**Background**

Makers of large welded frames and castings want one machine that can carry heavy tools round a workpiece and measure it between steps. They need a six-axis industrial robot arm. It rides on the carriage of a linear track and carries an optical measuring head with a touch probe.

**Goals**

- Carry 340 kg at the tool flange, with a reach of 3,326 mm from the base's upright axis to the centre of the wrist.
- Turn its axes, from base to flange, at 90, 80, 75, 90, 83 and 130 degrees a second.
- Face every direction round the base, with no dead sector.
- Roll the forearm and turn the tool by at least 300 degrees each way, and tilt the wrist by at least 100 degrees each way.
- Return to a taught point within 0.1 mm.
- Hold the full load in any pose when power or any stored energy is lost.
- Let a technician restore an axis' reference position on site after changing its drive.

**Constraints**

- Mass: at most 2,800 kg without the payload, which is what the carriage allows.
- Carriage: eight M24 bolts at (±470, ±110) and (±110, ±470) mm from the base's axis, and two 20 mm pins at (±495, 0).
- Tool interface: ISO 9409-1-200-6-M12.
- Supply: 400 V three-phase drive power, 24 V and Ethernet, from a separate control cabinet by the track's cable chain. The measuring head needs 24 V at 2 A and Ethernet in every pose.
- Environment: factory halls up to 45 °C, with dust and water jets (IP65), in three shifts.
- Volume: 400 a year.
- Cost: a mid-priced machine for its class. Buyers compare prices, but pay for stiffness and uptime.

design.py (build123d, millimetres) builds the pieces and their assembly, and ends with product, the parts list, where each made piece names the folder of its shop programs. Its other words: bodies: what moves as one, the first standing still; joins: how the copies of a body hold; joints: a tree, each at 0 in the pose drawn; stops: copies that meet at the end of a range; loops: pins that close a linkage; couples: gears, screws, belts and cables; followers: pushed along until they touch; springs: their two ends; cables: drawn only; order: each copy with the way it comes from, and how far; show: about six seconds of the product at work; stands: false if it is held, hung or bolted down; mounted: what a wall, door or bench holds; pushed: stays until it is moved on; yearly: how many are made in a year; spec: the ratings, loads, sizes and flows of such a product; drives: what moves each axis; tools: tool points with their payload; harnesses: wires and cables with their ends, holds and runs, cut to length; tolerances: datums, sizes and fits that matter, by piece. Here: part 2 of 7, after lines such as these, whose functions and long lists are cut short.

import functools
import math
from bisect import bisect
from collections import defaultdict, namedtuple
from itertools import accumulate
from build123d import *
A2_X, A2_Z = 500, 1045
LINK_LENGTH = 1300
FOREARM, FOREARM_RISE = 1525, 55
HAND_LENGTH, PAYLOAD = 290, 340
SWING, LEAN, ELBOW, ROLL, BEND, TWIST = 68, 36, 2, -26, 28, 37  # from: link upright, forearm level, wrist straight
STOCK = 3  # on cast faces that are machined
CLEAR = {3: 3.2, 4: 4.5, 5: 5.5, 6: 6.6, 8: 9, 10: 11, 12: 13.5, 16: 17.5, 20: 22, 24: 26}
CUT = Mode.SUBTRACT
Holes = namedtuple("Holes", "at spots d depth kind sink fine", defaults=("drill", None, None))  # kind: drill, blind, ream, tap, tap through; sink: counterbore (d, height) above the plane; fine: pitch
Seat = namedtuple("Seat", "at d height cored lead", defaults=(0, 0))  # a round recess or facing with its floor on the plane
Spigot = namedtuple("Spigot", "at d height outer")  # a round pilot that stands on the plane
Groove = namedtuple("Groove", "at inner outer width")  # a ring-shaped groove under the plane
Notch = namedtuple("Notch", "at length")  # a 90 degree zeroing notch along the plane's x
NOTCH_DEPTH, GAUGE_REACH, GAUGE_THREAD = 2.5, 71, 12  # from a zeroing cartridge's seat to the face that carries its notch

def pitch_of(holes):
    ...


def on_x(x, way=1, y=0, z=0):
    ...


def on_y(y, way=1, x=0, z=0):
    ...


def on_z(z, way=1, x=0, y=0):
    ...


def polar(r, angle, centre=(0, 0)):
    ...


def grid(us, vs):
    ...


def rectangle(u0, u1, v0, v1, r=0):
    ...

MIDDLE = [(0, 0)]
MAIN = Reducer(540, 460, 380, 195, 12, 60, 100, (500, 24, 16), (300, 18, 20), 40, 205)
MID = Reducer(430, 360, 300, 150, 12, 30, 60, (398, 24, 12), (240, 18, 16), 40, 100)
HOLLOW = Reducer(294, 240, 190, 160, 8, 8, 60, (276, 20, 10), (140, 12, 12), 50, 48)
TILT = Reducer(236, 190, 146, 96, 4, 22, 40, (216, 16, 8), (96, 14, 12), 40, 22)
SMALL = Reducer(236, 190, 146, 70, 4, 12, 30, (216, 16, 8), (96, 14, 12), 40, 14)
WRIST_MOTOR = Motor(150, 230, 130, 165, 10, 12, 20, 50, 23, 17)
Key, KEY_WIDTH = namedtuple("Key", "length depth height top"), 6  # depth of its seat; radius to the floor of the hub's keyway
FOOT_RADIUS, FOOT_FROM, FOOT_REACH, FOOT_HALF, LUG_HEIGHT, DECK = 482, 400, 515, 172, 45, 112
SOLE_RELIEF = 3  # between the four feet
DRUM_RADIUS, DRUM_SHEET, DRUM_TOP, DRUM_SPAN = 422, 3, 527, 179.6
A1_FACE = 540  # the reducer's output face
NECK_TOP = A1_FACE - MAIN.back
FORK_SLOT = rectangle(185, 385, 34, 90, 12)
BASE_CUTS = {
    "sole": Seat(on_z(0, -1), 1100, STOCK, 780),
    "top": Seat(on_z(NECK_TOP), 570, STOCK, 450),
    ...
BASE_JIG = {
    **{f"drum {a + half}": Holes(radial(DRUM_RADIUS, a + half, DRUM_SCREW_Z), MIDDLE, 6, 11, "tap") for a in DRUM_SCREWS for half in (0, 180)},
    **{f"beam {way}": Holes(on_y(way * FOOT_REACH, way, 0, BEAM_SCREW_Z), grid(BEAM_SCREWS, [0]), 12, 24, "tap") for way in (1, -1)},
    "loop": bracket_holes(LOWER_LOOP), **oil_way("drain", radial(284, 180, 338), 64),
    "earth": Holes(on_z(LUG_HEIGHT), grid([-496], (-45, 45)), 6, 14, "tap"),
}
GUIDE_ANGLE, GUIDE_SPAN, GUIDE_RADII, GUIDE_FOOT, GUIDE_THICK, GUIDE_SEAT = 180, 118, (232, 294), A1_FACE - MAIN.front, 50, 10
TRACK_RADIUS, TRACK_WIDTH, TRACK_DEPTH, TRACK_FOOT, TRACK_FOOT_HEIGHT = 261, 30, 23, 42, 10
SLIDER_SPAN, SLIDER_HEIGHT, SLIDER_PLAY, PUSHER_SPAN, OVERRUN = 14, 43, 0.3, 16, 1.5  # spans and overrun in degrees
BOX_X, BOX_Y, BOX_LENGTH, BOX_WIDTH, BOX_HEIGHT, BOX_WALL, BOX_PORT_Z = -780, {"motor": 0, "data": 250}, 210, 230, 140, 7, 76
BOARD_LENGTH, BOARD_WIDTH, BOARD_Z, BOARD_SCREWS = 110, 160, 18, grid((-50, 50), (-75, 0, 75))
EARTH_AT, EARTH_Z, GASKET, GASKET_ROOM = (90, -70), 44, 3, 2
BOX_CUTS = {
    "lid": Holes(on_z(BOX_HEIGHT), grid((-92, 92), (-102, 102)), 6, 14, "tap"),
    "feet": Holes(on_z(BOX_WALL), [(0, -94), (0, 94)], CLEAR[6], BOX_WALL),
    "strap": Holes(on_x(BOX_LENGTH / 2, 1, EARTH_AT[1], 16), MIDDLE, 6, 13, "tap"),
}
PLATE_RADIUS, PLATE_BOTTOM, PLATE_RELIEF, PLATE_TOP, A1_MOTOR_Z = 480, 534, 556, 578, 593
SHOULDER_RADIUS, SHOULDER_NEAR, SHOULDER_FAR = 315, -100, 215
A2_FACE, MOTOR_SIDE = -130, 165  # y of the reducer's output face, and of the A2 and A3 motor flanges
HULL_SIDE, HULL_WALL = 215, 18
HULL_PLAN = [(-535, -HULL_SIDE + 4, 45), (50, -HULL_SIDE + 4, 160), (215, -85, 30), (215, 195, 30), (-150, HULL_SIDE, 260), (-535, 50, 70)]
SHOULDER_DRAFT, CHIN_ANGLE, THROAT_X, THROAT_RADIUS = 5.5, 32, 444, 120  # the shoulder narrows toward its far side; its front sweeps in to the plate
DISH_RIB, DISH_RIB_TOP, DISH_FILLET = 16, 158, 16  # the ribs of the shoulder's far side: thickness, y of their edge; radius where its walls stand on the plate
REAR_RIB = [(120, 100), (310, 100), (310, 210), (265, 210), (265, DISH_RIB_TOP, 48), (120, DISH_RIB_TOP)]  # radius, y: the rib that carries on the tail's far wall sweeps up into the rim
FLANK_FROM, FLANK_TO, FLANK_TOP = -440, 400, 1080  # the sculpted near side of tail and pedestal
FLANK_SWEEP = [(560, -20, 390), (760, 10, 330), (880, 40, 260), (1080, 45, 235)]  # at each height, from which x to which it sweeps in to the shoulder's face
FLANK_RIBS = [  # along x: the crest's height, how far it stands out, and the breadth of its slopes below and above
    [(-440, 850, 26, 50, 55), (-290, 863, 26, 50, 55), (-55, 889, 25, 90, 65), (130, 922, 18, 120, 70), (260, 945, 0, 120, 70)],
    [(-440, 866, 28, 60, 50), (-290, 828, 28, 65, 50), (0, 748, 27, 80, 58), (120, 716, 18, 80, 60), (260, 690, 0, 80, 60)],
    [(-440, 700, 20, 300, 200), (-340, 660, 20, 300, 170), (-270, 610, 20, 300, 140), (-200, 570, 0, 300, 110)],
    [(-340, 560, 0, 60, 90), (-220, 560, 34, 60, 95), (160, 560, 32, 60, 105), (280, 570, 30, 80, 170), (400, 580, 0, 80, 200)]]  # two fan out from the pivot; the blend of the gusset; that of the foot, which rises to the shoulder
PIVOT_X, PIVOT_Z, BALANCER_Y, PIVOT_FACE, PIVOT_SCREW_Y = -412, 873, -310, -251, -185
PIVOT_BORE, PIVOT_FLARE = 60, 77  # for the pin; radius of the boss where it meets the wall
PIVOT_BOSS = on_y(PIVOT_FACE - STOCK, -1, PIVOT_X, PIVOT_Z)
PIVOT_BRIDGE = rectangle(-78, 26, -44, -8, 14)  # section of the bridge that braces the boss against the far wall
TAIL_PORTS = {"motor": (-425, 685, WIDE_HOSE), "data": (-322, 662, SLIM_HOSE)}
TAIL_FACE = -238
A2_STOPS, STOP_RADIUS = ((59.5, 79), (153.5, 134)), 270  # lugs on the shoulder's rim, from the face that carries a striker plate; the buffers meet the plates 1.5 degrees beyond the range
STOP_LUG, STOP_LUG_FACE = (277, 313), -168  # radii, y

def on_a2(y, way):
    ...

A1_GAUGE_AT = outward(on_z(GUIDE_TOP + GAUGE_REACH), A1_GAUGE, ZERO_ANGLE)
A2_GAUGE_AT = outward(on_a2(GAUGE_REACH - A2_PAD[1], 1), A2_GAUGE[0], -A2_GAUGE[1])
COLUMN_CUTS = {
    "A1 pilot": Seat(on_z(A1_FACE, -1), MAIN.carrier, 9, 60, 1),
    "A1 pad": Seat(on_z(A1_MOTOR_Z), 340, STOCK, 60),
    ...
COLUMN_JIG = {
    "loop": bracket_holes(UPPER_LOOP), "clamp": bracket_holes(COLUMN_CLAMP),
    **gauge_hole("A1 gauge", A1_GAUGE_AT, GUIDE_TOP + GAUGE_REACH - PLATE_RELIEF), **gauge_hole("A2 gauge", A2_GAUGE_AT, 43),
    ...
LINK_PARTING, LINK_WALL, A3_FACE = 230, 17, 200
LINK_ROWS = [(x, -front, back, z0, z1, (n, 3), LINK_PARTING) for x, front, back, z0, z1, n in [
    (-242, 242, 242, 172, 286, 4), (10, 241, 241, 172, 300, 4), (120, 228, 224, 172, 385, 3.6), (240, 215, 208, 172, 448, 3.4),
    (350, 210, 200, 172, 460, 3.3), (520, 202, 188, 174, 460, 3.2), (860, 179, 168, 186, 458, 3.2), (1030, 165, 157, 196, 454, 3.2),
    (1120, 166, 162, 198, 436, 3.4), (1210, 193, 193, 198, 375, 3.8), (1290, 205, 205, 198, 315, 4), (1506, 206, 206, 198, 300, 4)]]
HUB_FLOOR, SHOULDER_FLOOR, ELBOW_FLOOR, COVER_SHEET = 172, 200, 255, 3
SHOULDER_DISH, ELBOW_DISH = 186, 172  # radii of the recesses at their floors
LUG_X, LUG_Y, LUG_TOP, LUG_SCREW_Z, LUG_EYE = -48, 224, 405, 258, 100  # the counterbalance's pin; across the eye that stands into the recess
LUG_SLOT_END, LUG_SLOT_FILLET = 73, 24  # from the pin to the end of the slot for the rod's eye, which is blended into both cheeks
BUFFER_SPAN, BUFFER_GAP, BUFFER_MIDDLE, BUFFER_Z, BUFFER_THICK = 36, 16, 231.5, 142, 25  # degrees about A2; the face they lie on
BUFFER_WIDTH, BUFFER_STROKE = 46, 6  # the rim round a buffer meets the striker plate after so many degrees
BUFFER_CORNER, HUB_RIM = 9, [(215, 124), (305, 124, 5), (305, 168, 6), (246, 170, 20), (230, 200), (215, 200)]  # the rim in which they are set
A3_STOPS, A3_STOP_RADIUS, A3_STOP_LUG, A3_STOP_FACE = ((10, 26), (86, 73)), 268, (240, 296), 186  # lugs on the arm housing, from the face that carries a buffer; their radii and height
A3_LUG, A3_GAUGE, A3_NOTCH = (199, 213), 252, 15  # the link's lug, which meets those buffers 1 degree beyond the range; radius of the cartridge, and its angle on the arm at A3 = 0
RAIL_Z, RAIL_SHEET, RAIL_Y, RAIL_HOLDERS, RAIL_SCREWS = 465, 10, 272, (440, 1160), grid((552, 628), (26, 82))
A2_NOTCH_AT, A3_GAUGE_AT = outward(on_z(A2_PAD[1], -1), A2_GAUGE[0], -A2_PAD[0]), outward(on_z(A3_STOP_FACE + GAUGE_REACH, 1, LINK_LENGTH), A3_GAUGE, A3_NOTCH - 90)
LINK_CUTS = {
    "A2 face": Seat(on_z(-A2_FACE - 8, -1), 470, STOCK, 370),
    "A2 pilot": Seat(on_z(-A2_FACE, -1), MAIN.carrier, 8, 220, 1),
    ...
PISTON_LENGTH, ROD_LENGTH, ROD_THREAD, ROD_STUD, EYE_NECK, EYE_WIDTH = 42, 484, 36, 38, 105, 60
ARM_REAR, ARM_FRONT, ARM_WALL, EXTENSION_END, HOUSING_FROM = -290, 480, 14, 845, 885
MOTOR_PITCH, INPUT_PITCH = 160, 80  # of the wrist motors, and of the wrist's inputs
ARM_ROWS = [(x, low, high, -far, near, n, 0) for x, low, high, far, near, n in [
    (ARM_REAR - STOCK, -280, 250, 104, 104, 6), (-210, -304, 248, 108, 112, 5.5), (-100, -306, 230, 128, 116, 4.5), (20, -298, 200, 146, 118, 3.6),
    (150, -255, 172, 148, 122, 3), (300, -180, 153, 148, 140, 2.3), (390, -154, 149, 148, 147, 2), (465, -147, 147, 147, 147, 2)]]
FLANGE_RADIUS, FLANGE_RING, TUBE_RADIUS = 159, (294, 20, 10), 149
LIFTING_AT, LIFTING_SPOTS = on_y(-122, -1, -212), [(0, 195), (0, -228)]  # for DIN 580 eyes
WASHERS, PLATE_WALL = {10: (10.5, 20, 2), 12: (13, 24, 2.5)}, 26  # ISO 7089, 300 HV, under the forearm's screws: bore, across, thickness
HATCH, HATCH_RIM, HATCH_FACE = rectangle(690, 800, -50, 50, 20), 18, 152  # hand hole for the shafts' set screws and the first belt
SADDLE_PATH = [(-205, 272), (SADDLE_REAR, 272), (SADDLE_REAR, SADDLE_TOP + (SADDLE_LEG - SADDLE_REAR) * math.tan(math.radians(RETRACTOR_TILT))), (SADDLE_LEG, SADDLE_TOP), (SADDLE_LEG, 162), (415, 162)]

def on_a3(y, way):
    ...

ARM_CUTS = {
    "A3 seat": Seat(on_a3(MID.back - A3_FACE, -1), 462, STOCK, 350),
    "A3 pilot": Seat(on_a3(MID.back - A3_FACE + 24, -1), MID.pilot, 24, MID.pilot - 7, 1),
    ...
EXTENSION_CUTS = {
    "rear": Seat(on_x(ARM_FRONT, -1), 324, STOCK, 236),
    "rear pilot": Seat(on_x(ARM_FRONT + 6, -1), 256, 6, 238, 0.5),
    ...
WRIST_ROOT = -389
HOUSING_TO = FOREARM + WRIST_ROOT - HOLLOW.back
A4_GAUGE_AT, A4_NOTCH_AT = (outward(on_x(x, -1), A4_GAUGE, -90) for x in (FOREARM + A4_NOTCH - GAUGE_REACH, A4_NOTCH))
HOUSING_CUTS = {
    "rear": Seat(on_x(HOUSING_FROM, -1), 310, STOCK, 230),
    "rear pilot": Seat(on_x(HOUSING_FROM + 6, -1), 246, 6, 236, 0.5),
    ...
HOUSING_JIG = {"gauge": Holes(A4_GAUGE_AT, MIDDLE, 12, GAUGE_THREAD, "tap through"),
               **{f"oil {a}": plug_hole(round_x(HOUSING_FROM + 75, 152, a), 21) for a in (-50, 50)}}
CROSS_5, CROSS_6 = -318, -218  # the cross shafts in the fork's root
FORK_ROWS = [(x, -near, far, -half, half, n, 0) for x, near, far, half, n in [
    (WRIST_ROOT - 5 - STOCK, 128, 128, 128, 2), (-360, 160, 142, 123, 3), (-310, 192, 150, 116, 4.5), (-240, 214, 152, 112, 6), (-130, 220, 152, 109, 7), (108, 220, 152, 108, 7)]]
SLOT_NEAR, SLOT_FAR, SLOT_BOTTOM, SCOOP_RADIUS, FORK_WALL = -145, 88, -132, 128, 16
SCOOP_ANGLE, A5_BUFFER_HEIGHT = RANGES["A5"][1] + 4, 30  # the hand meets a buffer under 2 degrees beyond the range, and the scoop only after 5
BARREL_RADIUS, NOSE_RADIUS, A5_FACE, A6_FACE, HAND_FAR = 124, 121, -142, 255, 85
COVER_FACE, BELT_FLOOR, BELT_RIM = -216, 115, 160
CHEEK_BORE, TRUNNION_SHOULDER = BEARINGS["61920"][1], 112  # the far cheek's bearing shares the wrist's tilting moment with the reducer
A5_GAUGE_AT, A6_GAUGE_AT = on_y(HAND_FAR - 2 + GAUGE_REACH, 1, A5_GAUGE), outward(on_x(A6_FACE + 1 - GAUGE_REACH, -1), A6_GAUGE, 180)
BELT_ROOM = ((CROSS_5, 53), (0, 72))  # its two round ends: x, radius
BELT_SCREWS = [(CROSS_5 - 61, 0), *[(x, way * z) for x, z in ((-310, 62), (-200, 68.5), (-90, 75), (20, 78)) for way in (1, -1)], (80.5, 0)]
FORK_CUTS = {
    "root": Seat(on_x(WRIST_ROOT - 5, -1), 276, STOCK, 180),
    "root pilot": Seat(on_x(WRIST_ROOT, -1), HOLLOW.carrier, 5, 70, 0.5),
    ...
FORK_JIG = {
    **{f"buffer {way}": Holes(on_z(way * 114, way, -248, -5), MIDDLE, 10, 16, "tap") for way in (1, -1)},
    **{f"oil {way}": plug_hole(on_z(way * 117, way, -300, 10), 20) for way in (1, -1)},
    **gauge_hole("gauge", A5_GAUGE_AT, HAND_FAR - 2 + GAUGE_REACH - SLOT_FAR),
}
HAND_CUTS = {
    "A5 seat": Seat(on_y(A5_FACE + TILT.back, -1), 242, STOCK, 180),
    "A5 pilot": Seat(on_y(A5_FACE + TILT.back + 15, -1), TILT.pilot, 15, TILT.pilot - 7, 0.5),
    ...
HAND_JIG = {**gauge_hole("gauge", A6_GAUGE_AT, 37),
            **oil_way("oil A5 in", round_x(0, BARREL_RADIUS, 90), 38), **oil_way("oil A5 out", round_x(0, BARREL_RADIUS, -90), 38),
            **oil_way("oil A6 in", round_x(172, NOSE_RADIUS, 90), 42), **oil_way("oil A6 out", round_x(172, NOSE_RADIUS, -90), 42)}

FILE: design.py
# Wrist gearing. Along a shaft, z counts from the apex of its mitre gear.
MITRE_MODULE, MITRE_TEETH, MITRE_FACE, MITRE_TIP, MITRE_BACK, MITRE_PLAY = 4, 18, 14, 37, 50, 0.14
SHIM = 0.5  # DIN 988, behind each mitre gear, picked for the tooth contact and 0.2 to 0.3 of backlash
SPUR_MODULE, PINION_TEETH, WHEEL_TEETH, SPUR_WIDTH, SPUR_PLAY = 2.5, 26, 38, 25, 0.15
SPUR_X, INPUT_BELT = 923, 798  # x in the forearm where the spur stage of A4 and the first belt of A5 begin
PULLEY_TEETH, BELT_PITCH, BELT_WIDTH, PULLEY_WIDTH = 22, 10, 25, 31
INNER_BELT, OUTER_BELT = 127, 160  # y in the fork where the pulleys begin
SHAFT, TUBE, TUBE_BORE, SHAFT_START, TUBE_START, OUTER_BEARING, SEAL_AT = 20, 35, 26, 22, 29, 121, 80
JOURNAL, CROSS_JOURNAL, TUBE_JOURNAL = (d + 0.012 for d in (SHAFT, 25, TUBE))  # m5, for bearings and for hubs with key and set screw; where needles run, the shaft is h5
GEAR_BORE, HOLLOW_GEAR_BORE, PLAIN_GRIP = SHAFT - 0.01, TUBE - 0.01, 0.05  # keyed gears are pressed on lightly, cold; the spur wheel has no key and is shrunk on at 150 C
NEEDLE_LENGTH, NEEDLE_SEAL, THRUST_WIDTH = 20, 4, 10
KEY_SIZES = {SHAFT: Key(20, 3.5, 6, 12.8), TUBE: Key(18, 2.5, 4, 19.3)}  # DIN 6885; the low form on the hollow shafts
PULLEY_HUB, HUB_SCREW = ((54, 40.5), (41, 47.5)), 35.5  # the tube's pulley bears on its bearing by a stepped hub (across, end), and its set screw lies clear of the belt
MITRE_HUBS = {SHAFT: (35, 28), TUBE: (47, 45)}  # across the rear hub, and across the land that bears on the shim
CUP, CUP_HUB, CUP_BORE, JOINT_SEAT, JOINT_NECK, DRIVE_TUBE = 44, 30, SHAFT + 0.02, 46, 45, 30  # bought tripod shafts: each cup slides onto its key
REAR_CUP, FRONT_CUP = ARM_REAR + WRIST_MOTOR.reach - CUP_HUB, INPUT_BELT - 4
SHAFT_RUN = FRONT_CUP - REAR_CUP - 2 * JOINT_SEAT
JOINT_SPAN = math.hypot(SHAFT_RUN, MOTOR_PITCH - INPUT_PITCH)
MIDDLE_CUP = FRONT_CUP + JOINT_SPAN - SHAFT_RUN
CLOCKING = {1: -8 * 360 / PINION_TEETH, -1: -4 * 360 / PULLEY_TEETH, 0: ROLL - 90 + 360 / MITRE_TEETH}  # of the three inputs, from upright: their set screws face the hand hole

# ---------------------------------------------------------------- where the links stand
WORLD = Location()
BASE = Rot(0, 0, -SWING)
SHOULDER = Pos(A2_X, 0, A2_Z) * Rot(0, LEAN, 0)
LINK = SHOULDER * Plane((0, 0, 0), (0, 0, 1), (0, -1, 0)).location
ARM = SHOULDER * Pos(0, 0, LINK_LENGTH) * Rot(0, ELBOW, 0) * Pos(0, 0, FOREARM_RISE)
FORK = ARM * Pos(FOREARM, 0, 0) * Rot(ROLL, 0, 0)
HAND = FORK * Rot(0, BEND, 0)
TOOL = HAND * Pos(HAND_LENGTH, 0, 0) * Rot(TWIST, 0, 0)
PIN_TO_PIN = (LINK * Pos(LUG_X, LUG_Y, -BALANCER_Y)).position - Vector(PIVOT_X, BALANCER_Y, PIVOT_Z)
CYLINDER = Pos(PIVOT_X, BALANCER_Y, PIVOT_Z) * Rot(0, -math.degrees(math.atan2(PIN_TO_PIN.Z, PIN_TO_PIN.X)), 0)
ROD_EYE = CYLINDER * Pos(PIN_TO_PIN.length, 0, 0)


# ================================================================ features
def corner_points(corners):
    """Each corner (u, v) or (u, v, r) as one point, two (r < 0: a chamfer) or three (r > 0: an arc)."""
    out = []
    for k, corner in enumerate(corners):
        here, r = Vector(*corner[:2]), corner[2] if len(corner) > 2 else 0
        if not r:
            out.append([here])
            continue
        back, on = ((Vector(*c[:2]) - here).normalized() for c in (corners[k - 1], corners[(k + 1) % len(corners)]))
        half = math.radians(back.get_angle(on)) / 2
        leg = r / math.tan(half) if r > 0 else -r
        crown = [here + (back + on).normalized() * (r / math.sin(half) - r)] if r > 0 else []
        out.append([here + back * leg, *crown, here + on * leg])
    return out


def outline(corners):
    """A sketch through corners, which may be rounded or chamfered."""
    points = corner_points(corners)
    with BuildSketch(mode=Mode.PRIVATE) as sketch:
        with BuildLine():
            for here, following in zip(points, points[1:] + points[:1]):
                if len(here) > 1:
                    (ThreePointArc if len(here) == 3 else Line)(*here)
                if (following[0] - here[-1]).length > 1e-6:
                    Line(here[-1], following[0])
        make_face()
    return sketch.face()


def egg(a, ra, b, rb):
    """A sketch of two circles and their common tangents."""
    way = math.degrees(math.atan2(b[1] - a[1], b[0] - a[0]))
    side = math.degrees(math.acos((ra - rb) / math.dist(a, b)))
    with BuildSketch(mode=Mode.PRIVATE) as sketch:
        with BuildLine():
            ThreePointArc(polar(ra, way + side, a), polar(ra, way + 180, a), polar(ra, way - side, a))
            Line(polar(ra, way - side, a), polar(rb, way - side, b))
            ThreePointArc(polar(rb, way - side, b), polar(rb, way, b), polar(rb, way + side, b))
            Line(polar(rb, way + side, b), polar(ra, way + side, a))
        make_face()
    return sketch.face()


def sector(inner, outer, start, end):
    with BuildSketch(mode=Mode.PRIVATE) as sketch:
        with BuildLine():
            ThreePointArc(*(polar(outer, a) for a in (start, (start + end) / 2, end)))
            Line(polar(outer, end), polar(inner, end))
            ThreePointArc(*(polar(inner, a) for a in (end, (start + end) / 2, start)))
            Line(polar(inner, start), polar(outer, start))
        make_face()
    return sketch.face()


def inset(corners, by):
    """A convex outline, listed anticlockwise, moved inward."""
    out = []
    for k, (u, v, r) in enumerate(corners):
        back, on = ((Vector(*c[:2]) - Vector(u, v)).normalized() for c in (corners[k - 1], corners[(k + 1) % len(corners)]))
        shift = (back + on).normalized() * by / math.sin(math.radians(back.get_angle(on)) / 2)
        out.append((u + shift.X, v + shift.Y, max(r - by, 3)))
    return out


def frame_of(outer, inner):
    return Face(outline(outer).outer_wire(), [outline(inner).outer_wire()])


def slab(at, shape, height, mode=Mode.ADD, edge=0):
    """Extrudes a sketch, or corners, from a plane; edge rounds both rims."""
    face = at * (shape if isinstance(shape, Face) else outline(shape))
    with BuildPart(mode=Mode.PRIVATE) as block:
        extrude(face, height, dir=at.z_dir)
        if edge:
            fillet(block.faces().filter_by(at).edges(), edge)
    add(block.part, mode=mode)


def turned(profile, at=Plane.XY, mode=Mode.ADD):
    """Revolves corners (radius, height) about a plane's normal."""
    revolve(at * (Plane.XZ * outline(profile)), Axis(at.origin, at.z_dir), mode=mode)


def sleeve(inner, outer, z0, z1, edge=0):
    """The profile of a tube or disc, by diameters; edge > 0 rounds and < 0 chamfers its outer edges."""
    return [(inner / 2, z0), (outer / 2, z0, edge), (outer / 2, z1, edge), (inner / 2, z1)]


def repeated(profile, at, spots):
    with BuildPart(mode=Mode.PRIVATE) as one:
        turned(profile)
    return [at.location * Pos(*spot) * one.part for spot in spots]


def pattern(profile, at, spots, mode=Mode.ADD):
    """One revolved boss or hole at each spot of a plane."""
    add(repeated(profile, at, spots), mode=mode)


def bosses(at, spots, d, depth):
    """Drafted cast bosses with their tops on a plane."""
    pattern([(0, -depth), (d / 2 + depth / 12, -depth), (d / 2, 0, 2), (0, 0)], at, spots)


def drill_depth(holes):
    return holes.depth + 3 * pitch_of(holes) if holes.kind == "tap" else holes.depth


def hole_profile(holes):
    r, deep = holes.d / 2, drill_depth(holes)
    core = r - pitch_of(holes) / 2 if holes.kind == "tap" else r
    point = core * math.tan(math.radians(20)) if holes.kind in ("tap", "blind") and core <= 12.5 else 0
    run_out = [(core, -holes.depth), (r, -holes.depth)] if holes.kind == "tap" else []
    mouth = [(r, 0), (holes.sink[0] / 2, 0), (holes.sink[0] / 2, holes.sink[1] + 0.5), (0, holes.sink[1] + 0.5)] if holes.sink else [(r, 0.5), (0, 0.5)]
    return [(0, -deep - point), (core, -deep), *run_out, *mouth]


def cut_profile(cut):
    if isinstance(cut, Holes):
        return hole_profile(cut)
    if isinstance(cut, Groove):
        return sleeve(cut.inner, cut.outer, -cut.width, 0)
    r, top = cut.d / 2, cut.height
    if isinstance(cut, Spigot):
        return [(r, 0), (cut.outer / 2, 0), (cut.outer / 2, top + 1), (r - 1.5, top + 1), (r, top - 0.5)]
    mouth = [(r, top - cut.lead), (r + cut.lead + 0.5, top + 0.5)] if cut.lead else [(r, top + 0.5)]
    return [(0, 0), (r, 0), *mouth, (0, top + 0.5)]


def notch_tool(length):
    """The room that a 90 degree cutter sweeps."""
    flank = [(0, -NOTCH_DEPTH), (NOTCH_DEPTH + 0.5, 0.5)]
    with BuildPart(mode=Mode.PRIVATE) as vee:
        slab(on_x(-length / 2), [*flank, (-NOTCH_DEPTH - 0.5, 0.5)], length)
        for half in (Rot(0, 0, 0), Rot(0, 0, 180)):
            revolve(half * (on_x(-length / 2) * outline([*flank, (0, 0.5)])), Axis((half * Pos(-length / 2)).position, (0, 0, 1)), 180)
    return vee.part


def machine(*tables):
    """Cuts the holes, seats, spigots, grooves and notches of these tables."""
    cuts = [cut for table in tables for cut in table.values()]
    for kinds in ((Seat, Spigot, Groove), Holes):
        tools = [tool for cut in cuts if isinstance(cut, kinds) for tool in repeated(cut_profile(cut), cut.at, getattr(cut, "spots", MIDDLE))]
        if tools:
            add(tools, mode=CUT)
    for at, length in (cut for cut in cuts if isinstance(cut, Notch)):
        add(at.location * notch_tool(length), mode=CUT)


def pierce(at, spots, d, depth):
    machine({"holes": Holes(at, spots, d, depth)})


def section(x, y0, y1, z0, z1, n, mid, slope):
    """The outline across x: y0 to y1 wide at height mid, z0 to z1 high. n: 2 an ellipse, 6 nearly square, above and below mid."""
    y, half, edges = (y0 + y1) / 2, (y1 - y0) / 2, []
    for high, power in zip((z1 - mid, z0 - mid), n):
        lean = min(slope * abs(high), 0.6 * half)
        turns = [k * math.pi / 400 for k in range(401)]
        rise = [abs(math.sin(t)) ** (2 / power) if 0 < k < 400 else 0 for k, t in enumerate(turns)]
        fine = [Vector(x, y + (half - lean * r) * math.copysign(abs(math.cos(t)) ** (2 / power), math.cos(t)), mid + high * r) for t, r in zip(turns, rise)]
        run = [0, *accumulate((b - a).length for a, b in zip(fine, fine[1:]))]
        spots = [(bisect(run, s := run[-1] * k / 12) - 1, s) for k in range(1, 12)]
        points = [fine[0], *(fine[i] + (fine[i + 1] - fine[i]) * ((s - run[i]) / (run[i + 1] - run[i])) for i, s in spots), fine[-1]]
        ways = [Vector(0, -lean, way * high).normalized() * (run[-1] / 12) for way in (1, -1)]
        curve = Edge.make_spline(points, ways, parameters=list(range(13)), scale=False)
        ways[1:1] = [curve.tangent_at(points[k]) * (run[-1] / 12) for k in (4, 8)]
        edges += [Edge.make_spline(points[4 * k:4 * k + 5], ways[k:k + 2], parameters=list(range(5)), scale=False) for k in range(3)]
    return Wire(edges)


def barrel_end(row, depth, about):
    """Rows that close an end over depth, as a barrel about "y" or "z"."""
    x, y0, y1, z0, z1, n, mid = row
    y, out = (y0 + y1) / 2, []
    for f in (0.12, 0.2, 0.3, 0.4, 0.5, 0.6, 0.7, 0.8, 0.87, 0.93, 0.97, 0.99, 1):
        fy, fz = (1, f) if about == "y" else (f, 1 - (1 - f) ** 4 * 1.3)
        out.append((x + depth * (1 - math.sqrt(1 - f * f)), y + (y0 - y) * fy, y + (y1 - y) * fy, mid + (z0 - mid) * fz, mid + (z1 - mid) * fz, n, mid))
    return out


def even(rows):
    """Rows at even steps, on curves that pass through the given ones and never overshoot them."""
    flat = [(*r[:5], *(r[5] if isinstance(r[5], tuple) else (r[5], r[5])), r[6]) for r in rows]
    steps = [math.hypot(b[0] - a[0], max(abs(v - u) for u, v in zip(a[1:5], b[1:5]))) for a, b in zip(flat, flat[1:])]
    rates = [[(v - u) / h for u, v in zip(a, b)] for a, b, h in zip(flat, flat[1:], steps)]
    slopes = [rates[0], *([2 * p * q / (p + q) if p * q > 0 else 0 for p, q in zip(a, b)] for a, b in zip(rates, rates[1:])), rates[-1]]
    out, count = [], min(max(round(sum(steps) / 20), 16), 48)
    for i in range(count):
        s, k = i * sum(steps) / (count - 1), 0
        while k < len(steps) - 1 and s > steps[k]:
            s, k = s - steps[k], k + 1
        t, h = s / steps[k], steps[k]
        r = [(1 + 2 * t) * (1 - t) ** 2 * a + t * (1 - t) ** 2 * h * p + t * t * (3 - 2 * t) * b + t * t * (t - 1) * h * q for a, b, p, q in zip(flat[k], flat[k + 1], slopes[k], slopes[k + 1])]
        out.append((*r[:5], (r[5], r[6]), r[7]))
    return out


def flowing(rows, wall=0, start=None, end=None, at=Plane.XY, draft=1.5):
    """A smooth loft along x through rows (x, y0, y1, z0, z1, n, mid). With wall: the room inside. start, end: (depth, axis) of a barrel."""
    if wall:
        slope = lambda k, i: (rows[min(k + 1, len(rows) - 1)][i] - rows[max(k - 1, 0)][i]) / (rows[min(k + 1, len(rows) - 1)][0] - rows[max(k - 1, 0)][0])
        rows = [(r[0], *(r[i] + wall * math.hypot(1, slope(k, i)) * (1 if i % 2 else -1) for i in range(1, 5)), *r[5:]) for k, r in enumerate(rows)]
    if start:
        rows = barrel_end(rows[0], *start) + rows[1:]
    if end:
        rows = rows[:-1] + barrel_end(rows[-1], -end[0], end[1])[::-1]
    rows = even(rows)
    near = [(rows[max(k - 1, 0)], rows[min(k + 1, len(rows) - 1)]) for k in range(len(rows))]
    steep = [min(math.hypot(1, max(abs(b[1] - a[1]), abs(b[2] - a[2])) / (b[0] - a[0])), 4) for a, b in near]
    return Solid.make_loft([at * section(*r, math.tan(math.radians(draft)) * s) for r, s in zip(rows, steep)])


def reducer_room(size, depth):
    """The cored pocket under a reducer's seat, as a profile from the seat's face."""
    r = size.pilot / 2 - STOCK
    return [(0, -depth), (r - depth / 50, -depth, 5), (r, STOCK)]


# ================================================================ castings: the skin with its stock, the cored rooms, the machined piece
@functools.cache
def base_skin():
    with BuildPart() as skin:
        turned([(0, SOLE_RELIEF), (FOOT_RADIUS, SOLE_RELIEF), (FOOT_RADIUS - 2, 22, 20), (446, DECK, 10), (DRUM_RADIUS + STOCK, DECK), (DRUM_RADIUS + 2, DECK + 32),
                (402, DECK + 32, 4), (376, DECK, 20), (291, DECK, 12), (280, NECK_TOP + STOCK), (0, NECK_TOP + STOCK)])
        for quarter in range(4):
            lug = [Rot(0, 0, 90 * quarter) * (on_z(z) * outline(rectangle(FOOT_FROM, FOOT_REACH + out, -FOOT_HALF - out, FOOT_HALF + out, 22))) for z, out in ((-STOCK, 0), (LUG_HEIGHT, -1))]
            loft(lug, ruled=True)
        pattern([(0, 0), (34, 0, 4), (40, 80), (0, 80)], on_z(LUG_HEIGHT), BASE_CUTS["anchors"].spots, CUT)  # room for the anchor bolts
        turned([*reducer_room(MAIN, 110), (0, STOCK)], on_z(NECK_TOP), CUT)
    return skin.part


@functools.cache
def base_rooms():
    with BuildPart() as rooms:
        turned([(0, -20), (398, -20), (394, 10, 5), (270, 10, 12), (260, 308, 25), (0, 308)])
        turned(rectangle(292, 428, 28, 94, 10))
        for way in (1, -1):  # slots for a fork-lift truck
            slab(on_x(-520), [(way * y, z, r) for y, z, r in FORK_SLOT], 1040)
    return rooms.part


def make_base_frame():
    with BuildPart() as base:
        add(base_skin())
        add(base_rooms(), mode=CUT)
        machine(BASE_CUTS, BASE_JIG)
    return base.part


def shoulder_block(near, far, wall=0):
    """The column's shoulder: a round head whose front sweeps down to the plate; with wall, the room in it."""
    r, centre, floor, front = SHOULDER_RADIUS - wall, (A2_X, A2_Z), PLATE_TOP - 8 + 1.5 * wall, THROAT_X - wall
    chin = polar(r, CHIN_ANGLE - 90, centre)
    throat = (front, chin[1] - (chin[0] - front) * math.tan(math.radians(CHIN_ANGLE)))
    with BuildPart(mode=Mode.PRIVATE) as block:
        with BuildSketch(on_y(far, -1)):
            with BuildLine():
                ThreePointArc(chin, polar(r, 60, centre), polar(r, 180, centre))
                FilletPolyline((front, floor), throat, chin, radius=THROAT_RADIUS - 2 * wall)
                Polyline(polar(r, 180, centre), (centre[0] - r, floor), (front, floor))
            make_face()
        extrude(amount=far - near)
        draft([face for face in block.faces() if abs(face.normal_at().Y) < 0.5 and face.center().Z > floor + 1], on_y(SHOULDER_NEAR), SHOULDER_DRAFT)
        if wall:
            fillet([edge for edge in block.faces().sort_by(Axis.Z)[0].edges() if abs(edge.tangent_at().Y) > 0.5], DISH_FILLET)
    return block.part


def read_off(rows, at):
    """A table's values between its rows; beyond its ends, the last row's."""
    k = min(max(bisect([row[0] for row in rows], at), 1), len(rows) - 1)
    share = min(max((at - rows[k - 1][0]) / (rows[k][0] - rows[k - 1][0]), 0), 1)
    return [a + share * (b - a) for a, b in zip(rows[k - 1][1:], rows[k][1:])]


def eased(share):
    return (1 - math.cos(math.pi * min(max(share, 0), 1))) / 2


def flank_section(x, wall, bottom):
    """The column's near side across x, with its ribs blended into it and into each other; behind them the wall is plain."""
    points, ribs = [], [] if wall else [read_off(rib, x) for rib in FLANK_RIBS]
    for z in (bottom + (FLANK_TOP - bottom) * k / 40 for k in range(41)):
        start, end = read_off(FLANK_SWEEP, z)
        sweep = eased((x - start) / (end - start))
        swell = sum((out * eased(1 - ((crest - z) / below if z < crest else (z - crest) / above))) ** 3 for crest, out, below, above in ribs) ** (1 / 3)
        points.append((x, -HULL_SIDE + sweep * (HULL_SIDE + SHOULDER_NEAR + 4) - swell + wall * (1 + sweep * (1 - sweep)), z))
    return Wire([Edge.make_spline([Vector(p) for p in points], parameters=list(range(len(points)))), *Wire.make_polygon([points[-1], (x, -50, FLANK_TOP), (x, -50, bottom), points[0]], False).edges()])


def flank(start, end, wall=0):
    """A loft through such sections; with wall, the room behind it."""
    return Solid.make_loft([flank_section(x, wall, PLATE_TOP + (6 if wall else -10)) for x in range(start, end + 1, 20)])


@functools.cache
def column_skin():
    with BuildPart(mode=Mode.PRIVATE) as hull:  # the tail, whose rim rises to the front and to the far side
        slab(on_z(PLATE_BOTTOM), HULL_PLAN, 620)
        add(flank(FLANK_FROM, FLANK_TO))
        rim = [on_y(y, -1) * outline([(-560, 740), (-490, 868 + up / 4, 60), (-250, 878 + up / 2, 300), (260, 940 + up), (260, 1300), (-560, 1300)]) for y, up in ((-260, 20), (260, 200))]
        loft(rim, ruled=True, mode=CUT)
    with BuildPart() as skin:
        turned([(0, PLATE_BOTTOM), (PLATE_RADIUS, PLATE_BOTTOM), (PLATE_RADIUS - 2, PLATE_TOP, 8), (0, PLATE_TOP)])
        turned([(0, A1_FACE - 9), (215, A1_FACE - 9), (217, PLATE_RELIEF), (0, PLATE_RELIEF)])
        add(hull.part)
        with BuildPart(mode=Mode.PRIVATE) as head:
            add(shoulder_block(SHOULDER_NEAR, SHOULDER_FAR))
            fillet([e for e in head.faces().filter_by(Plane.XZ).edges() if e.center().Z > PLATE_TOP], 12)
        add(head.part)
        turned([(0, 0), (RING_RADII[1] + 2, 0), (RING_RADII[1] + 14, 50), (0, 50)], on_a2(SHOULDER_NEAR, -1), CUT)  # room for the ring and for the link's rim
        wall = on_y(-HULL_SIDE + 10, -1)
        turned([(0, -115), (72, -115), (PIVOT_FLARE, -48, 30), (PIVOT_FLARE - 1, -18, 12), (66, -5, 6), (65, 0), (0, 0)], PIVOT_BOSS)  # the flared boss of the pivot
        slab(wall, [(-522, 560, 12), (-262, 560, 12), (-268, 690, 40), (-440, 822, 20), (-478, 868, 12), (-522, 785, 30)], -TAIL_FACE - HULL_SIDE + 10, edge=7)  # gusset round the cable ports, which runs out along the boss
        for angles in A2_STOPS:
            slab(on_a2(SHOULDER_NEAR + 12, -1), sector(*STOP_LUG, *sorted(angles)), SHOULDER_NEAR + 12 - STOP_LUG_FACE)
        bosses(A1_GAUGE_AT.offset(STOCK), MIDDLE, 28, 30 + STOCK)
        slab(A2_GAUGE_AT.offset(STOCK), egg((-32, 0), 21, (0, 0), 14), -COLUMN_JIG["A2 gauge way"].depth - STOCK)
    return skin.part


@functools.cache
def column_rooms():
    with BuildPart(mode=Mode.PRIVATE) as tail:
        inner = [(min(x, A2_X - SHOULDER_RADIUS - 1), y, r) for x, y, r in inset(HULL_PLAN, HULL_WALL)]
        slab(on_z(PLATE_TOP + 1), inner, 640, edge=8)
        add(flank(-40, 180, HULL_WALL - 2))
        turned([(0, 0), (176, 0), (168, A1_MOTOR_Z + STOCK - PLATE_TOP), (0, A1_MOTOR_Z + STOCK - PLATE_TOP)], on_z(PLATE_TOP), CUT)
        turned([(0, -114), (74, -114), (PIVOT_FLARE + 2, -54), (0, -54)], PIVOT_BOSS, CUT)
        slab(on_y(HULL_SIDE, -1, PIVOT_X, PIVOT_Z), PIVOT_BRIDGE, 2 * HULL_SIDE, CUT)
    with BuildPart(mode=Mode.PRIVATE) as dish:  # the ribbed far side
        add(shoulder_block(95, SHOULDER_FAR + 20, 20))
        slab(on_y(100, -1), [(204, 590, 15), (396, 590, 15), (424, 676, 15), (552, 752, 6), (500, 754, 100), (330, 800, 200), (204, 975, 6)], 175)
        slab(on_z(PLATE_TOP + 16), [(208, -60), (208, -122, 8), (296, -82, 8), (296, -60)], 120, edge=5)  # behind the flank, where it meets the shoulder
        turned([(245, 17, 8), (SHOULDER_RADIUS - 32, 17, 8), (SHOULDER_RADIUS - 45, 110, 8), (245, 110, 8)], on_a2(0, 1))
        slab(on_a2(100, -1), sector(262, 312, 197, 281), 83)
        turned([(0, 0), (138, 0), (130, MOTOR_SIDE + STOCK - 90), (0, MOTOR_SIDE + STOCK - 90)], on_a2(90, 1), CUT)
        for angle in range(0, 360, 60):
            slab(Plane(on_a2(15, 1).location * Rot(0, 0, angle)), rectangle(120, 560, -DISH_RIB / 2, DISH_RIB / 2), DISH_RIB_TOP - 15, CUT)
        slab(Plane((A2_X, 0, A2_Z + DISH_RIB / 2), (-1, 0, 0), (0, 0, -1)), REAR_RIB, DISH_RIB, CUT)
    with BuildPart() as rooms:
        add(tail.part)
        add(dish.part)
        turned([(232, PLATE_BOTTOM - 20), (452, PLATE_BOTTOM - 20), (448, PLATE_RELIEF, 8), (236, PLATE_RELIEF, 8)])
        slab(on_z(PLATE_BOTTOM), sector(225, TRACK_RADIUS + TRACK_FOOT / 2, GUIDE_ANGLE + 180 - PUSHER_SPAN / 2, GUIDE_ANGLE + 180 + PUSHER_SPAN / 2), 30, CUT)  # pushes the trailing stop
        turned([(0, A1_FACE - 30), (MAIN.carrier / 2 - STOCK, A1_FACE - 30), (MAIN.carrier / 2 - STOCK, A1_FACE - STOCK), (122, A1_FACE - STOCK), (120, A1_FACE + 6), (35, A1_FACE + 6),
                (35, A1_MOTOR_Z + 20), (0, A1_MOTOR_Z + 20)])
        slab(on_z(PLATE_BOTTOM), [(-425, -110, 30), (-275, -110, 30), (-245, 128, 30), (-410, 70, 30)], 70)  # the harness rises from the drum here
        seat = on_a2(A2_FACE + MAIN.back, -1)
        turned([*reducer_room(MAIN, 105), (276, STOCK), (278, 72), (0, 72)], seat)
        turned([(0, 70), (88, 70), (84, 135, 12), (35, 135), (35, 190), (0, 190)], on_a2(0, 1))
        turned(sleeve(0, PIVOT_BORE - 2 * STOCK, -95, 20), on_y(PIVOT_FACE, -1, PIVOT_X, PIVOT_Z))
        for x, z, hose in TAIL_PORTS.values():
            turned(sleeve(0, hose + 12, -60, 20), on_y(TAIL_FACE, -1, x, z))
    return rooms.part


def make_rotating_column():
    with BuildPart() as column:
        add(column_skin())
        add(column_rooms(), mode=CUT)
        machine(COLUMN_CUTS, COLUMN_JIG)
    return column.part

@functools.cache
def link_skin():
    with BuildPart() as skin:
        add(flowing(LINK_ROWS, start=(242, "z"), end=(206, "z")))
        turned([(0, 0), (226, 0), (232, LINK_PARTING + A2_FACE + 8 + STOCK + 1), (0, LINK_PARTING + A2_FACE + 8 + STOCK + 1)], on_z(-A2_FACE - 8 - STOCK))
        turned([(0, 0), (176, 0), (182, 40), (0, 40)], on_z(A3_FACE - 8 - STOCK, 1, LINK_LENGTH))
        lug = [on_z(z) * egg((LUG_X, LUG_Y), 76 - less, (150, 110), 92 - less) for z, less in ((224, 7), (LINK_PARTING + 2, 0), (LUG_TOP - 8, 4), (LUG_TOP, 11))]
        loft(lug, ruled=True)
        reach = BUFFER_GAP + BUFFER_SPAN - BUFFER_STROKE
        revolve(Rot(0, 0, BUFFER_MIDDLE - reach) * (Plane.XZ * outline(HUB_RIM)), Axis.Z, 2 * reach)
        for way in (-1, 1):  # the buffers' pockets, open toward the striker plates
            ends = sorted(BUFFER_MIDDLE + way * a for a in (BUFFER_GAP - 0.1, reach + 5))
            slab(on_z(BUFFER_Z), sector(STOP_RADIUS - BUFFER_WIDTH / 2 - 1, STOP_RADIUS + BUFFER_WIDTH / 2 + 1, *ends), 40, CUT)
        bosses(on_z(RAIL_Z), RAIL_SCREWS, 28, 36)
        slab(on_z(146, 1, LINK_LENGTH), sector(*A3_STOP_LUG, *A3_LUG), LINK_PARTING - 146, edge=3)
        bosses(A2_NOTCH_AT.offset(STOCK), MIDDLE, 28, 50 + STOCK)
        slab(A3_GAUGE_AT.offset(STOCK), egg((-70, 0), 32, (0, 0), 15), -LINK_CUTS["gauge way"].depth - STOCK)
    return skin.part


def dishes(wall=0):
    """The recesses at shoulder and elbow, from which the harness enters the link."""
    shoulder = [on_z(z) * egg((0, 0), SHOULDER_DISH + more + wall, (150, 28), 92 + more + wall) for z, more in ((SHOULDER_FLOOR - wall, -8), (SHOULDER_FLOOR + 8, 0), (480, 26))]
    elbow = [on_z(z, 1, LINK_LENGTH) * egg((0, 0), ELBOW_DISH + more + wall, (-150, 0), 62 + more + wall) for z, more in ((ELBOW_FLOOR - wall, -8), (ELBOW_FLOOR + 8, 0), (480, 22))]
    return [Solid.make_loft([face.outer_wire() for face in faces], ruled=True) for faces in (shoulder, elbow)]


@functools.cache
def link_rooms():
    with BuildPart(mode=Mode.PRIVATE) as walls:  # round the recesses and the hubs
        add(dishes(LINK_WALL - 2))
        slab(on_x(205), rectangle(-200, 200, 100, 500), 907, CUT)
        turned(sleeve(0, 420, 150, SHOULDER_FLOOR))
        turned(sleeve(0, 340, 150, ELBOW_FLOOR), on_z(0, 1, LINK_LENGTH))
    with BuildPart() as rooms:
        add(flowing([(70, *LINK_ROWS[2][1:4], 340, *LINK_ROWS[2][5:]), *LINK_ROWS[2:10]], LINK_WALL))
        add(walls.part, mode=CUT)
        add(dishes())
        turned(sleeve(0, 2 * SHOULDER_DISH - 2, HUB_FLOOR, SHOULDER_FLOOR + 30, 8))
        turned(sleeve(0, LUG_EYE, LINK_PARTING + 4, LUG_TOP + 20, 6), on_z(0, 1, LUG_X, LUG_Y), CUT)
        for name in ("shoulder cover", "oval plate", "shoulder clamp"):
            pattern([(0, -30), (14, -30), (12, 0), (0, 0)], LINK_CUTS[name].at, LINK_CUTS[name].spots, CUT)
        swing = Plane(on_z(-BALANCER_Y, 1, LUG_X, LUG_Y).location * Rot(0, 0, 46))  # the rod's eye swings through half a turn in the lug
        slab(swing.offset(-EYE_WIDTH / 2 - 2), rectangle(-330, 260, -LUG_SLOT_END, 120, 30), EYE_WIDTH + 4, edge=LUG_SLOT_FILLET)
        slab(swing.offset(-56), rectangle(-400, -92, -62, 60, 15), 100)
        turned(sleeve(0, 44, -172, 20), on_z(LUG_TOP, 1, LUG_X, LUG_Y))
        for size, face, x, relief in ((MAIN, -A2_FACE, 0, 112), (MID, A3_FACE, LINK_LENGTH, 87)):
            r = size.carrier / 2 - STOCK
            turned([(0, -30), (r, -30), (r, -STOCK), (relief, -STOCK), (relief - 6, 20, 10), (0, 20)], on_z(face, 1, x))
    return rooms.part


def make_link_arm():
    with BuildPart() as link:
        add(link_skin())
        add(link_rooms(), mode=CUT)
        machine(LINK_CUTS)
    return link.part


ARM_PADS = [(on_z(SADDLE_PATH[0][1]), rectangle(-202, -148, -48, 48, 10)), (on_z(SADDLE_PATH[-1][1]), rectangle(355, 412, -45, 48, 10))]


@functools.cache
def arm_skin():
    with BuildPart() as skin:
        add(flowing(ARM_ROWS, at=Plane.XZ))
        turned([(0, -130), (231, -130), (226, STOCK), (0, STOCK)], on_a3(MID.back - A3_FACE, -1))
        turned([(0, -70), (146, -70), (132, STOCK), (0, STOCK)], on_a3(MOTOR_SIDE, 1))
        turned([(0, -50), (140, -50), (FLANGE_RADIUS, -30, 6), (FLANGE_RADIUS, 5 + STOCK), (0, 5 + STOCK)], on_x(ARM_FRONT))
        bosses(LIFTING_AT.offset(STOCK), LIFTING_SPOTS, 62, 45 + STOCK)
        for name, d, depth in (("guard", 30, 30), ("A3 filler", 34, 20), ("A3 drain", 34, 20)):
            bosses(ARM_CUTS[name].at, ARM_CUTS[name].spots, d, depth)
        for angles in A3_STOPS:  # the stops' lugs, on webs from the reducer's seat
            slab(on_a3(-66, -1), sector(200, A3_STOP_LUG[1], *sorted(angles)), 72)
            slab(on_a3(-66, -1), sector(*A3_STOP_LUG, *sorted(angles)), A3_STOP_FACE + STOCK - 66)
        for at, pad in ARM_PADS:
            slab(at.offset(STOCK), pad, -46)
    return skin.part


@functools.cache
def arm_rooms():
    with BuildPart() as rooms:
        add(flowing(ARM_ROWS[1:-1], ARM_WALL, at=Plane.XZ))
        slab(on_x(ARM_REAR + 30), rectangle(-82, 82, -262, 226, 45), 60)
        turned([(0, 360), (133, 360), (127, 425), (122, 470), (122, ARM_FRONT + 30), (0, ARM_FRONT + 30)], on_x(0))
        turned(sleeve(0, 380, 26, 150, 12), on_a3(0, -1), CUT)  # the reducer's oil room stands into the housing
        turned(sleeve(0, 440, 103, 150, 8), on_a3(0, -1), CUT)
        turned(sleeve(0, 262, 128, 170), on_a3(0, 1), CUT)
        for name, d, depth in (("lifting", 54, 70), ("guard", 26, 28), ("saddle rear", 28, 32), ("saddle front", 28, 32), ("A3 filler", 32, 56), ("A3 drain", 32, 56)):
            pattern(sleeve(0, d, -depth, 0, 4), ARM_CUTS[name].at, ARM_CUTS[name].spots, CUT)
        for angles in A3_STOPS:
            slab(on_a3(-106, -1), sector(210, A3_STOP_LUG[1] + 10, min(angles) - 3, max(angles) + 3), 60, CUT)
        turned([*reducer_room(MID, 96), (MID.pilot / 2 - STOCK, 20), (0, 20)], on_a3(MID.back - A3_FACE, -1))
        turned(sleeve(0, 70, 0, 60), on_a3(0, -1))
        turned([(0, 90), (122, 90), (122, MOTOR_SIDE - 15, 8), (85, MOTOR_SIDE - 15), (85, MOTOR_SIDE + 20), (0, MOTOR_SIDE + 20)], on_a3(0, 1))
        pattern(sleeve(0, 32, -31, 0, 4), ARM_CUTS["A3 motor"].at, ARM_CUTS["A3 motor"].spots, CUT)
        pattern(sleeve(0, 120, -20, 40), on_x(ARM_REAR), grid([0], (-MOTOR_PITCH, 0, MOTOR_PITCH)))
    return rooms.part


def make_arm_housing():
    with BuildPart() as arm:
        add(arm_skin())
        add(arm_rooms(), mode=CUT)
        slab(on_x(ARM_REAR, -1), rectangle(-130, 130, -330, 330), 10, CUT)
        for at, pad in ARM_PADS:
            slab(at, inset(pad, -1), 5, CUT)
        machine(ARM_CUTS)
    return arm.part


@functools.cache
def extension_skin():
    with BuildPart() as skin:
        turned([(0, ARM_FRONT - STOCK), (FLANGE_RADIUS, ARM_FRONT - STOCK), (FLANGE_RADIUS, ARM_FRONT + 22), (133, ARM_FRONT + 24, 3), (134, 560, 400), (TUBE_RADIUS, 740, 900),
                (TUBE_RADIUS, EXTENSION_END + STOCK), (0, EXTENSION_END + STOCK)], on_x(0))
        slab(on_y(HATCH_FACE + STOCK), inset(HATCH, -HATCH_RIM), -45)
    return skin.part


@functools.cache
def extension_rooms():
    with BuildPart() as rooms:
        turned([(0, ARM_FRONT - 20), (120, ARM_FRONT - 20), (121, 560), (136, 740), (136, EXTENSION_END - 5 - PLATE_WALL - STOCK, 10), (0, EXTENSION_END - 5 - PLATE_WALL - STOCK)], on_x(0))
        slab(on_x(EXTENSION_END - 40), egg((0, -INPUT_PITCH), 42, (0, INPUT_PITCH), 42), 60)  # window for the three drives
        turned(sleeve(0, 184, EXTENSION_END - 40, EXTENSION_END + 20), on_x(0))  # and for a wrench on the eccentric bush
        slab(on_y(100), HATCH, 75)
    return rooms.part


def make_forearm_extension():
    with BuildPart() as extension:
        add(extension_skin())
        add(extension_rooms(), mode=CUT)
        slab(on_y(HATCH_FACE), inset(HATCH, -HATCH_RIM - 2), 10, CUT)
        machine(EXTENSION_CUTS)
    return extension.part


@functools.cache
def housing_skin():
    with BuildPart() as skin:
        turned([(0, HOUSING_FROM - STOCK), (TUBE_RADIUS, HOUSING_FROM - STOCK), (152, HOUSING_FROM + 40, 200), (152, HOUSING_TO - 12, 10), (147, HOUSING_TO + STOCK), (0, HOUSING_TO + STOCK)], on_x(0))
        slab(A4_GAUGE_AT.offset(STOCK), egg((-26, 0), 20, (0, 0), 12), -GAUGE_THREAD - STOCK)
    return skin.part


@functools.cache
def housing_rooms():
    with BuildPart() as rooms:
        turned([(0, HOUSING_FROM - 20), (119, HOUSING_FROM - 20), (119, HOUSING_FROM + 38, 10), (132, HOUSING_FROM + 55, 10), (132, HOUSING_TO - 72, 10), (117, HOUSING_TO - 52, 10),
                (117, HOUSING_TO + 20), (0, HOUSING_TO + 20)], on_x(0))
    return rooms.part


def make_wrist_housing():
    with BuildPart() as housing:
        add(housing_skin())
        add(housing_rooms(), mode=CUT)
        machine(HOUSING_CUTS, HOUSING_JIG)
    return housing.part


def belt_room(more):
    (rear, rear_r), (front, front_r) = BELT_ROOM
    return egg((front, 0), front_r + more, (rear, 0), rear_r + more)


@functools.cache
def fork_skin():
    with BuildPart() as skin:
        add(flowing(FORK_ROWS, end=(108, "y")))
        slab(on_y(100), belt_room(17), BELT_RIM + STOCK - 100)
        turned([(0, -40), (102, -40), (102, STOCK + 2), (0, STOCK + 2)], on_y(COVER_FACE, -1))
        slab(Plane((-298, -202, 0), (*polar(1, -24), 0), (*polar(1, -114), 0)), rectangle(-52, 52, -76, 76, 12), -40, edge=3)  # raised panel on the near shoulder
        for way in (1, -1):
            bosses(FORK_JIG[f"buffer {way}"].at, MIDDLE, 40, 22)
            bosses(FORK_JIG[f"oil {way}"].at, MIDDLE, 32, 22)
        slab(A5_GAUGE_AT.offset(STOCK), egg((-20, 0), 24, (0, 0), 13), -FORK_JIG["gauge way"].depth - 2 - STOCK)
        slab(A4_NOTCH_AT.offset(STOCK), egg((-44, 0), 20, (0, 0), 11), -16 - STOCK)
    return skin.part


@functools.cache
def fork_gap():
    """Where the tilting housing swings: the slot between the legs, and a scoop above and below it."""
    with BuildPart() as gap:
        slab(on_z(-150), rectangle(SLOT_BOTTOM, 160, SLOT_NEAR, SLOT_FAR, 12), 300)
        for limit in (-SCOOP_ANGLE, SCOOP_ANGLE):
            with BuildPart(mode=Mode.PRIVATE) as scoop:
                turned(sleeve(0, 2 * SCOOP_RADIUS, 0, 270), Plane(Rot(0, limit, 0) * on_x(0).location))
                turned(sleeve(0, 226, SLOT_FAR - 1, 200), on_y(0), CUT)
                slab(on_y(SLOT_FAR + 18), belt_room(12), 60, CUT)
            add(scoop.part)
    return gap.part


@functools.cache
def fork_rooms():
    with BuildPart() as rooms:
        add(flowing([(WRIST_ROOT + 33, *FORK_ROWS[1][1:]), *FORK_ROWS[2:5], (-62, *FORK_ROWS[4][1:])], FORK_WALL))
        slab(on_z(-150), rectangle(SLOT_BOTTOM - FORK_WALL, 160, SLOT_NEAR - FORK_WALL, 200, 20), 300, CUT)
        slab(on_y(BELT_FLOOR - 17), rectangle(-400, 0, -150, 150), 80, CUT)
        for limit in (-SCOOP_ANGLE, SCOOP_ANGLE):
            turned(sleeve(0, 2 * (SCOOP_RADIUS + FORK_WALL), 0, 290), Plane(Rot(0, limit, 0) * on_x(0).location), CUT)
        turned(sleeve(0, 204, 100, 240), on_y(0, -1), CUT)  # bosses for the cover, the cartridges, the pilot bearing and the buffers
        slab(on_y(52), egg((CROSS_5, 0), 53, (CROSS_6, 0), 53), 60, CUT)
        turned(sleeve(0, 56, 40, 90), on_x(CROSS_6), CUT)
        for way in (1, -1):
            turned(sleeve(0, 28, -28, 0, 4), FORK_JIG[f"buffer {way}"].at, CUT)
        turned(sleeve(0, 73, -60, 30), on_x(WRIST_ROOT, -1))
        turned(sleeve(0, HOLLOW.carrier - 2 * STOCK, STOCK, 30), on_x(WRIST_ROOT, -1))
        slab(on_y(BELT_FLOOR + STOCK), belt_room(0), 70)
        turned([(0, SLOT_FAR - 10), (CHEEK_BORE / 2 - STOCK, SLOT_FAR - 10), (CHEEK_BORE / 2 - STOCK, BELT_FLOOR), (CHEEK_BORE / 2 + 1, BELT_FLOOR), (CHEEK_BORE / 2 + 1, 130), (0, 130)], on_y(0))
        pattern(sleeve(0, 74, 30, 130), on_y(0), grid((CROSS_5, CROSS_6), [0]))
        turned(sleeve(0, 145, -SLOT_NEAR - 10, 240), on_y(0, -1))
    return rooms.part


def make_wrist_fork():
    with BuildPart() as fork:
        add(fork_skin())
        add(fork_gap(), mode=CUT)
        add(fork_rooms(), mode=CUT)
        slab(on_y(BELT_RIM), belt_room(20), 10, CUT)
        machine(FORK_CUTS, FORK_JIG)
    return fork.part


@functools.cache
def hand_skin():
    near, nose = -A5_FACE - TILT.back + STOCK, A6_FACE - SMALL.back + STOCK
    with BuildPart() as skin:
        turned([(0, 20), (100, 20), (NOSE_RADIUS, 150, 150), (NOSE_RADIUS, nose), (0, nose)], on_x(0))
        turned([(0, near), (122, near), (130, near + 30), (0, near + 30)], on_y(0, -1), CUT)  # the nose clears the reducer and the far leg
        slab(on_z(-130), [(0, HAND_FAR - 3), (150, HAND_FAR - 3, 30), (190, 125), (0, 125)], 260, CUT)
        turned([(0, -near), (BARREL_RADIUS - 4, -near), (BARREL_RADIUS, -near + 25, 40), (BARREL_RADIUS, HAND_FAR - 2 + STOCK, 14), (55, HAND_FAR - 2 + STOCK), (54, HAND_FAR + STOCK), (0, HAND_FAR + STOCK)], on_y(0))
        slab(A6_GAUGE_AT.offset(STOCK), egg((-24, 0), 19, (0, 0), 12), -HAND_JIG["gauge way"].depth - STOCK)
    return skin.part


@functools.cache
def hand_rooms():
    with BuildPart() as rooms:
        slab(on_x(20), rectangle(-62, 54, -86, 86, 42), 78, edge=8)
        turned(sleeve(0, 110, 50, 120), on_x(0), CUT)
        slab(on_y(56, -1), [(-90, -88, 80), (50, -88, 25), (50, 88, 25), (-90, 88, 80)], 120, edge=10)
        turned([*reducer_room(TILT, TILT.length - TILT.back + 2), (TILT.pilot / 2 - STOCK, 20), (0, 20)], on_y(A5_FACE + TILT.back, -1))
        turned(sleeve(0, 70, 40, HAND_FAR + 20), on_y(0))
        r = SMALL.pilot / 2 - STOCK
        turned([(0, 30), (37, 30), (37, BELT_FLOOR + STOCK), (71, BELT_FLOOR + STOCK, 8), (73, 155, 10), (r - 1, 178, 6), (r, A6_FACE), (0, A6_FACE)], on_x(0))
    return rooms.part


def make_tilting_housing():
    with BuildPart() as hand:
        add(hand_skin())
        add(hand_rooms(), mode=CUT)
        machine(HAND_CUTS, HAND_JIG)
    return hand.part


BELT_COVER_CUTS = {"screws": Holes(on_z(28), BELT_SCREWS, CLEAR[6], 28, sink=(11, 14))}


@functools.cache
def belt_cover_skin():
    with BuildPart() as skin:
        loft([on_z(z) * belt_room(more) for z, more in ((-STOCK, 17.5), (32, 16.5), (39, 12), (42, 3))], ruled=True)
    return skin.part


@functools.cache
def belt_cover_rooms():
    with BuildPart() as rooms:
        slab(on_z(-20), belt_room(-1), 55, edge=6)
    return rooms.part


def make_belt_cover():
    with BuildPart() as cover:
        add(belt_cover_skin())
        add(belt_cover_rooms(), mode=CUT)
        slab(on_z(0), belt_room(20), -10, CUT)
        machine(BELT_COVER_CUTS)
    return cover.part


BOX_PLAN = rectangle(-BOX_LENGTH / 2, BOX_LENGTH / 2, -BOX_WIDTH / 2, BOX_WIDTH / 2, 14)


@functools.cache
def box_skin():
    with BuildPart() as skin:
        slab(on_z(0), BOX_PLAN, BOX_HEIGHT + STOCK)
    return skin.part


@functools.cache
def box_rooms():
    with BuildPart() as rooms:
        slab(on_z(BOX_WALL), inset(BOX_PLAN, BOX_WALL), BOX_HEIGHT + 20, edge=4)
        pattern(sleeve(0, 20, BOX_HEIGHT - 28, 2 * BOX_HEIGHT, 4), on_z(0), BOX_CUTS["lid"].spots, CUT)
        pattern([(0, 0), (7, 0), (5, BOARD_Z), (0, BOARD_Z)], on_z(0), BOARD_SCREWS, CUT)
        pattern([(0, 0), (12, 0), (10, EARTH_Z), (0, EARTH_Z)], on_z(0), [EARTH_AT], CUT)
    return rooms.part
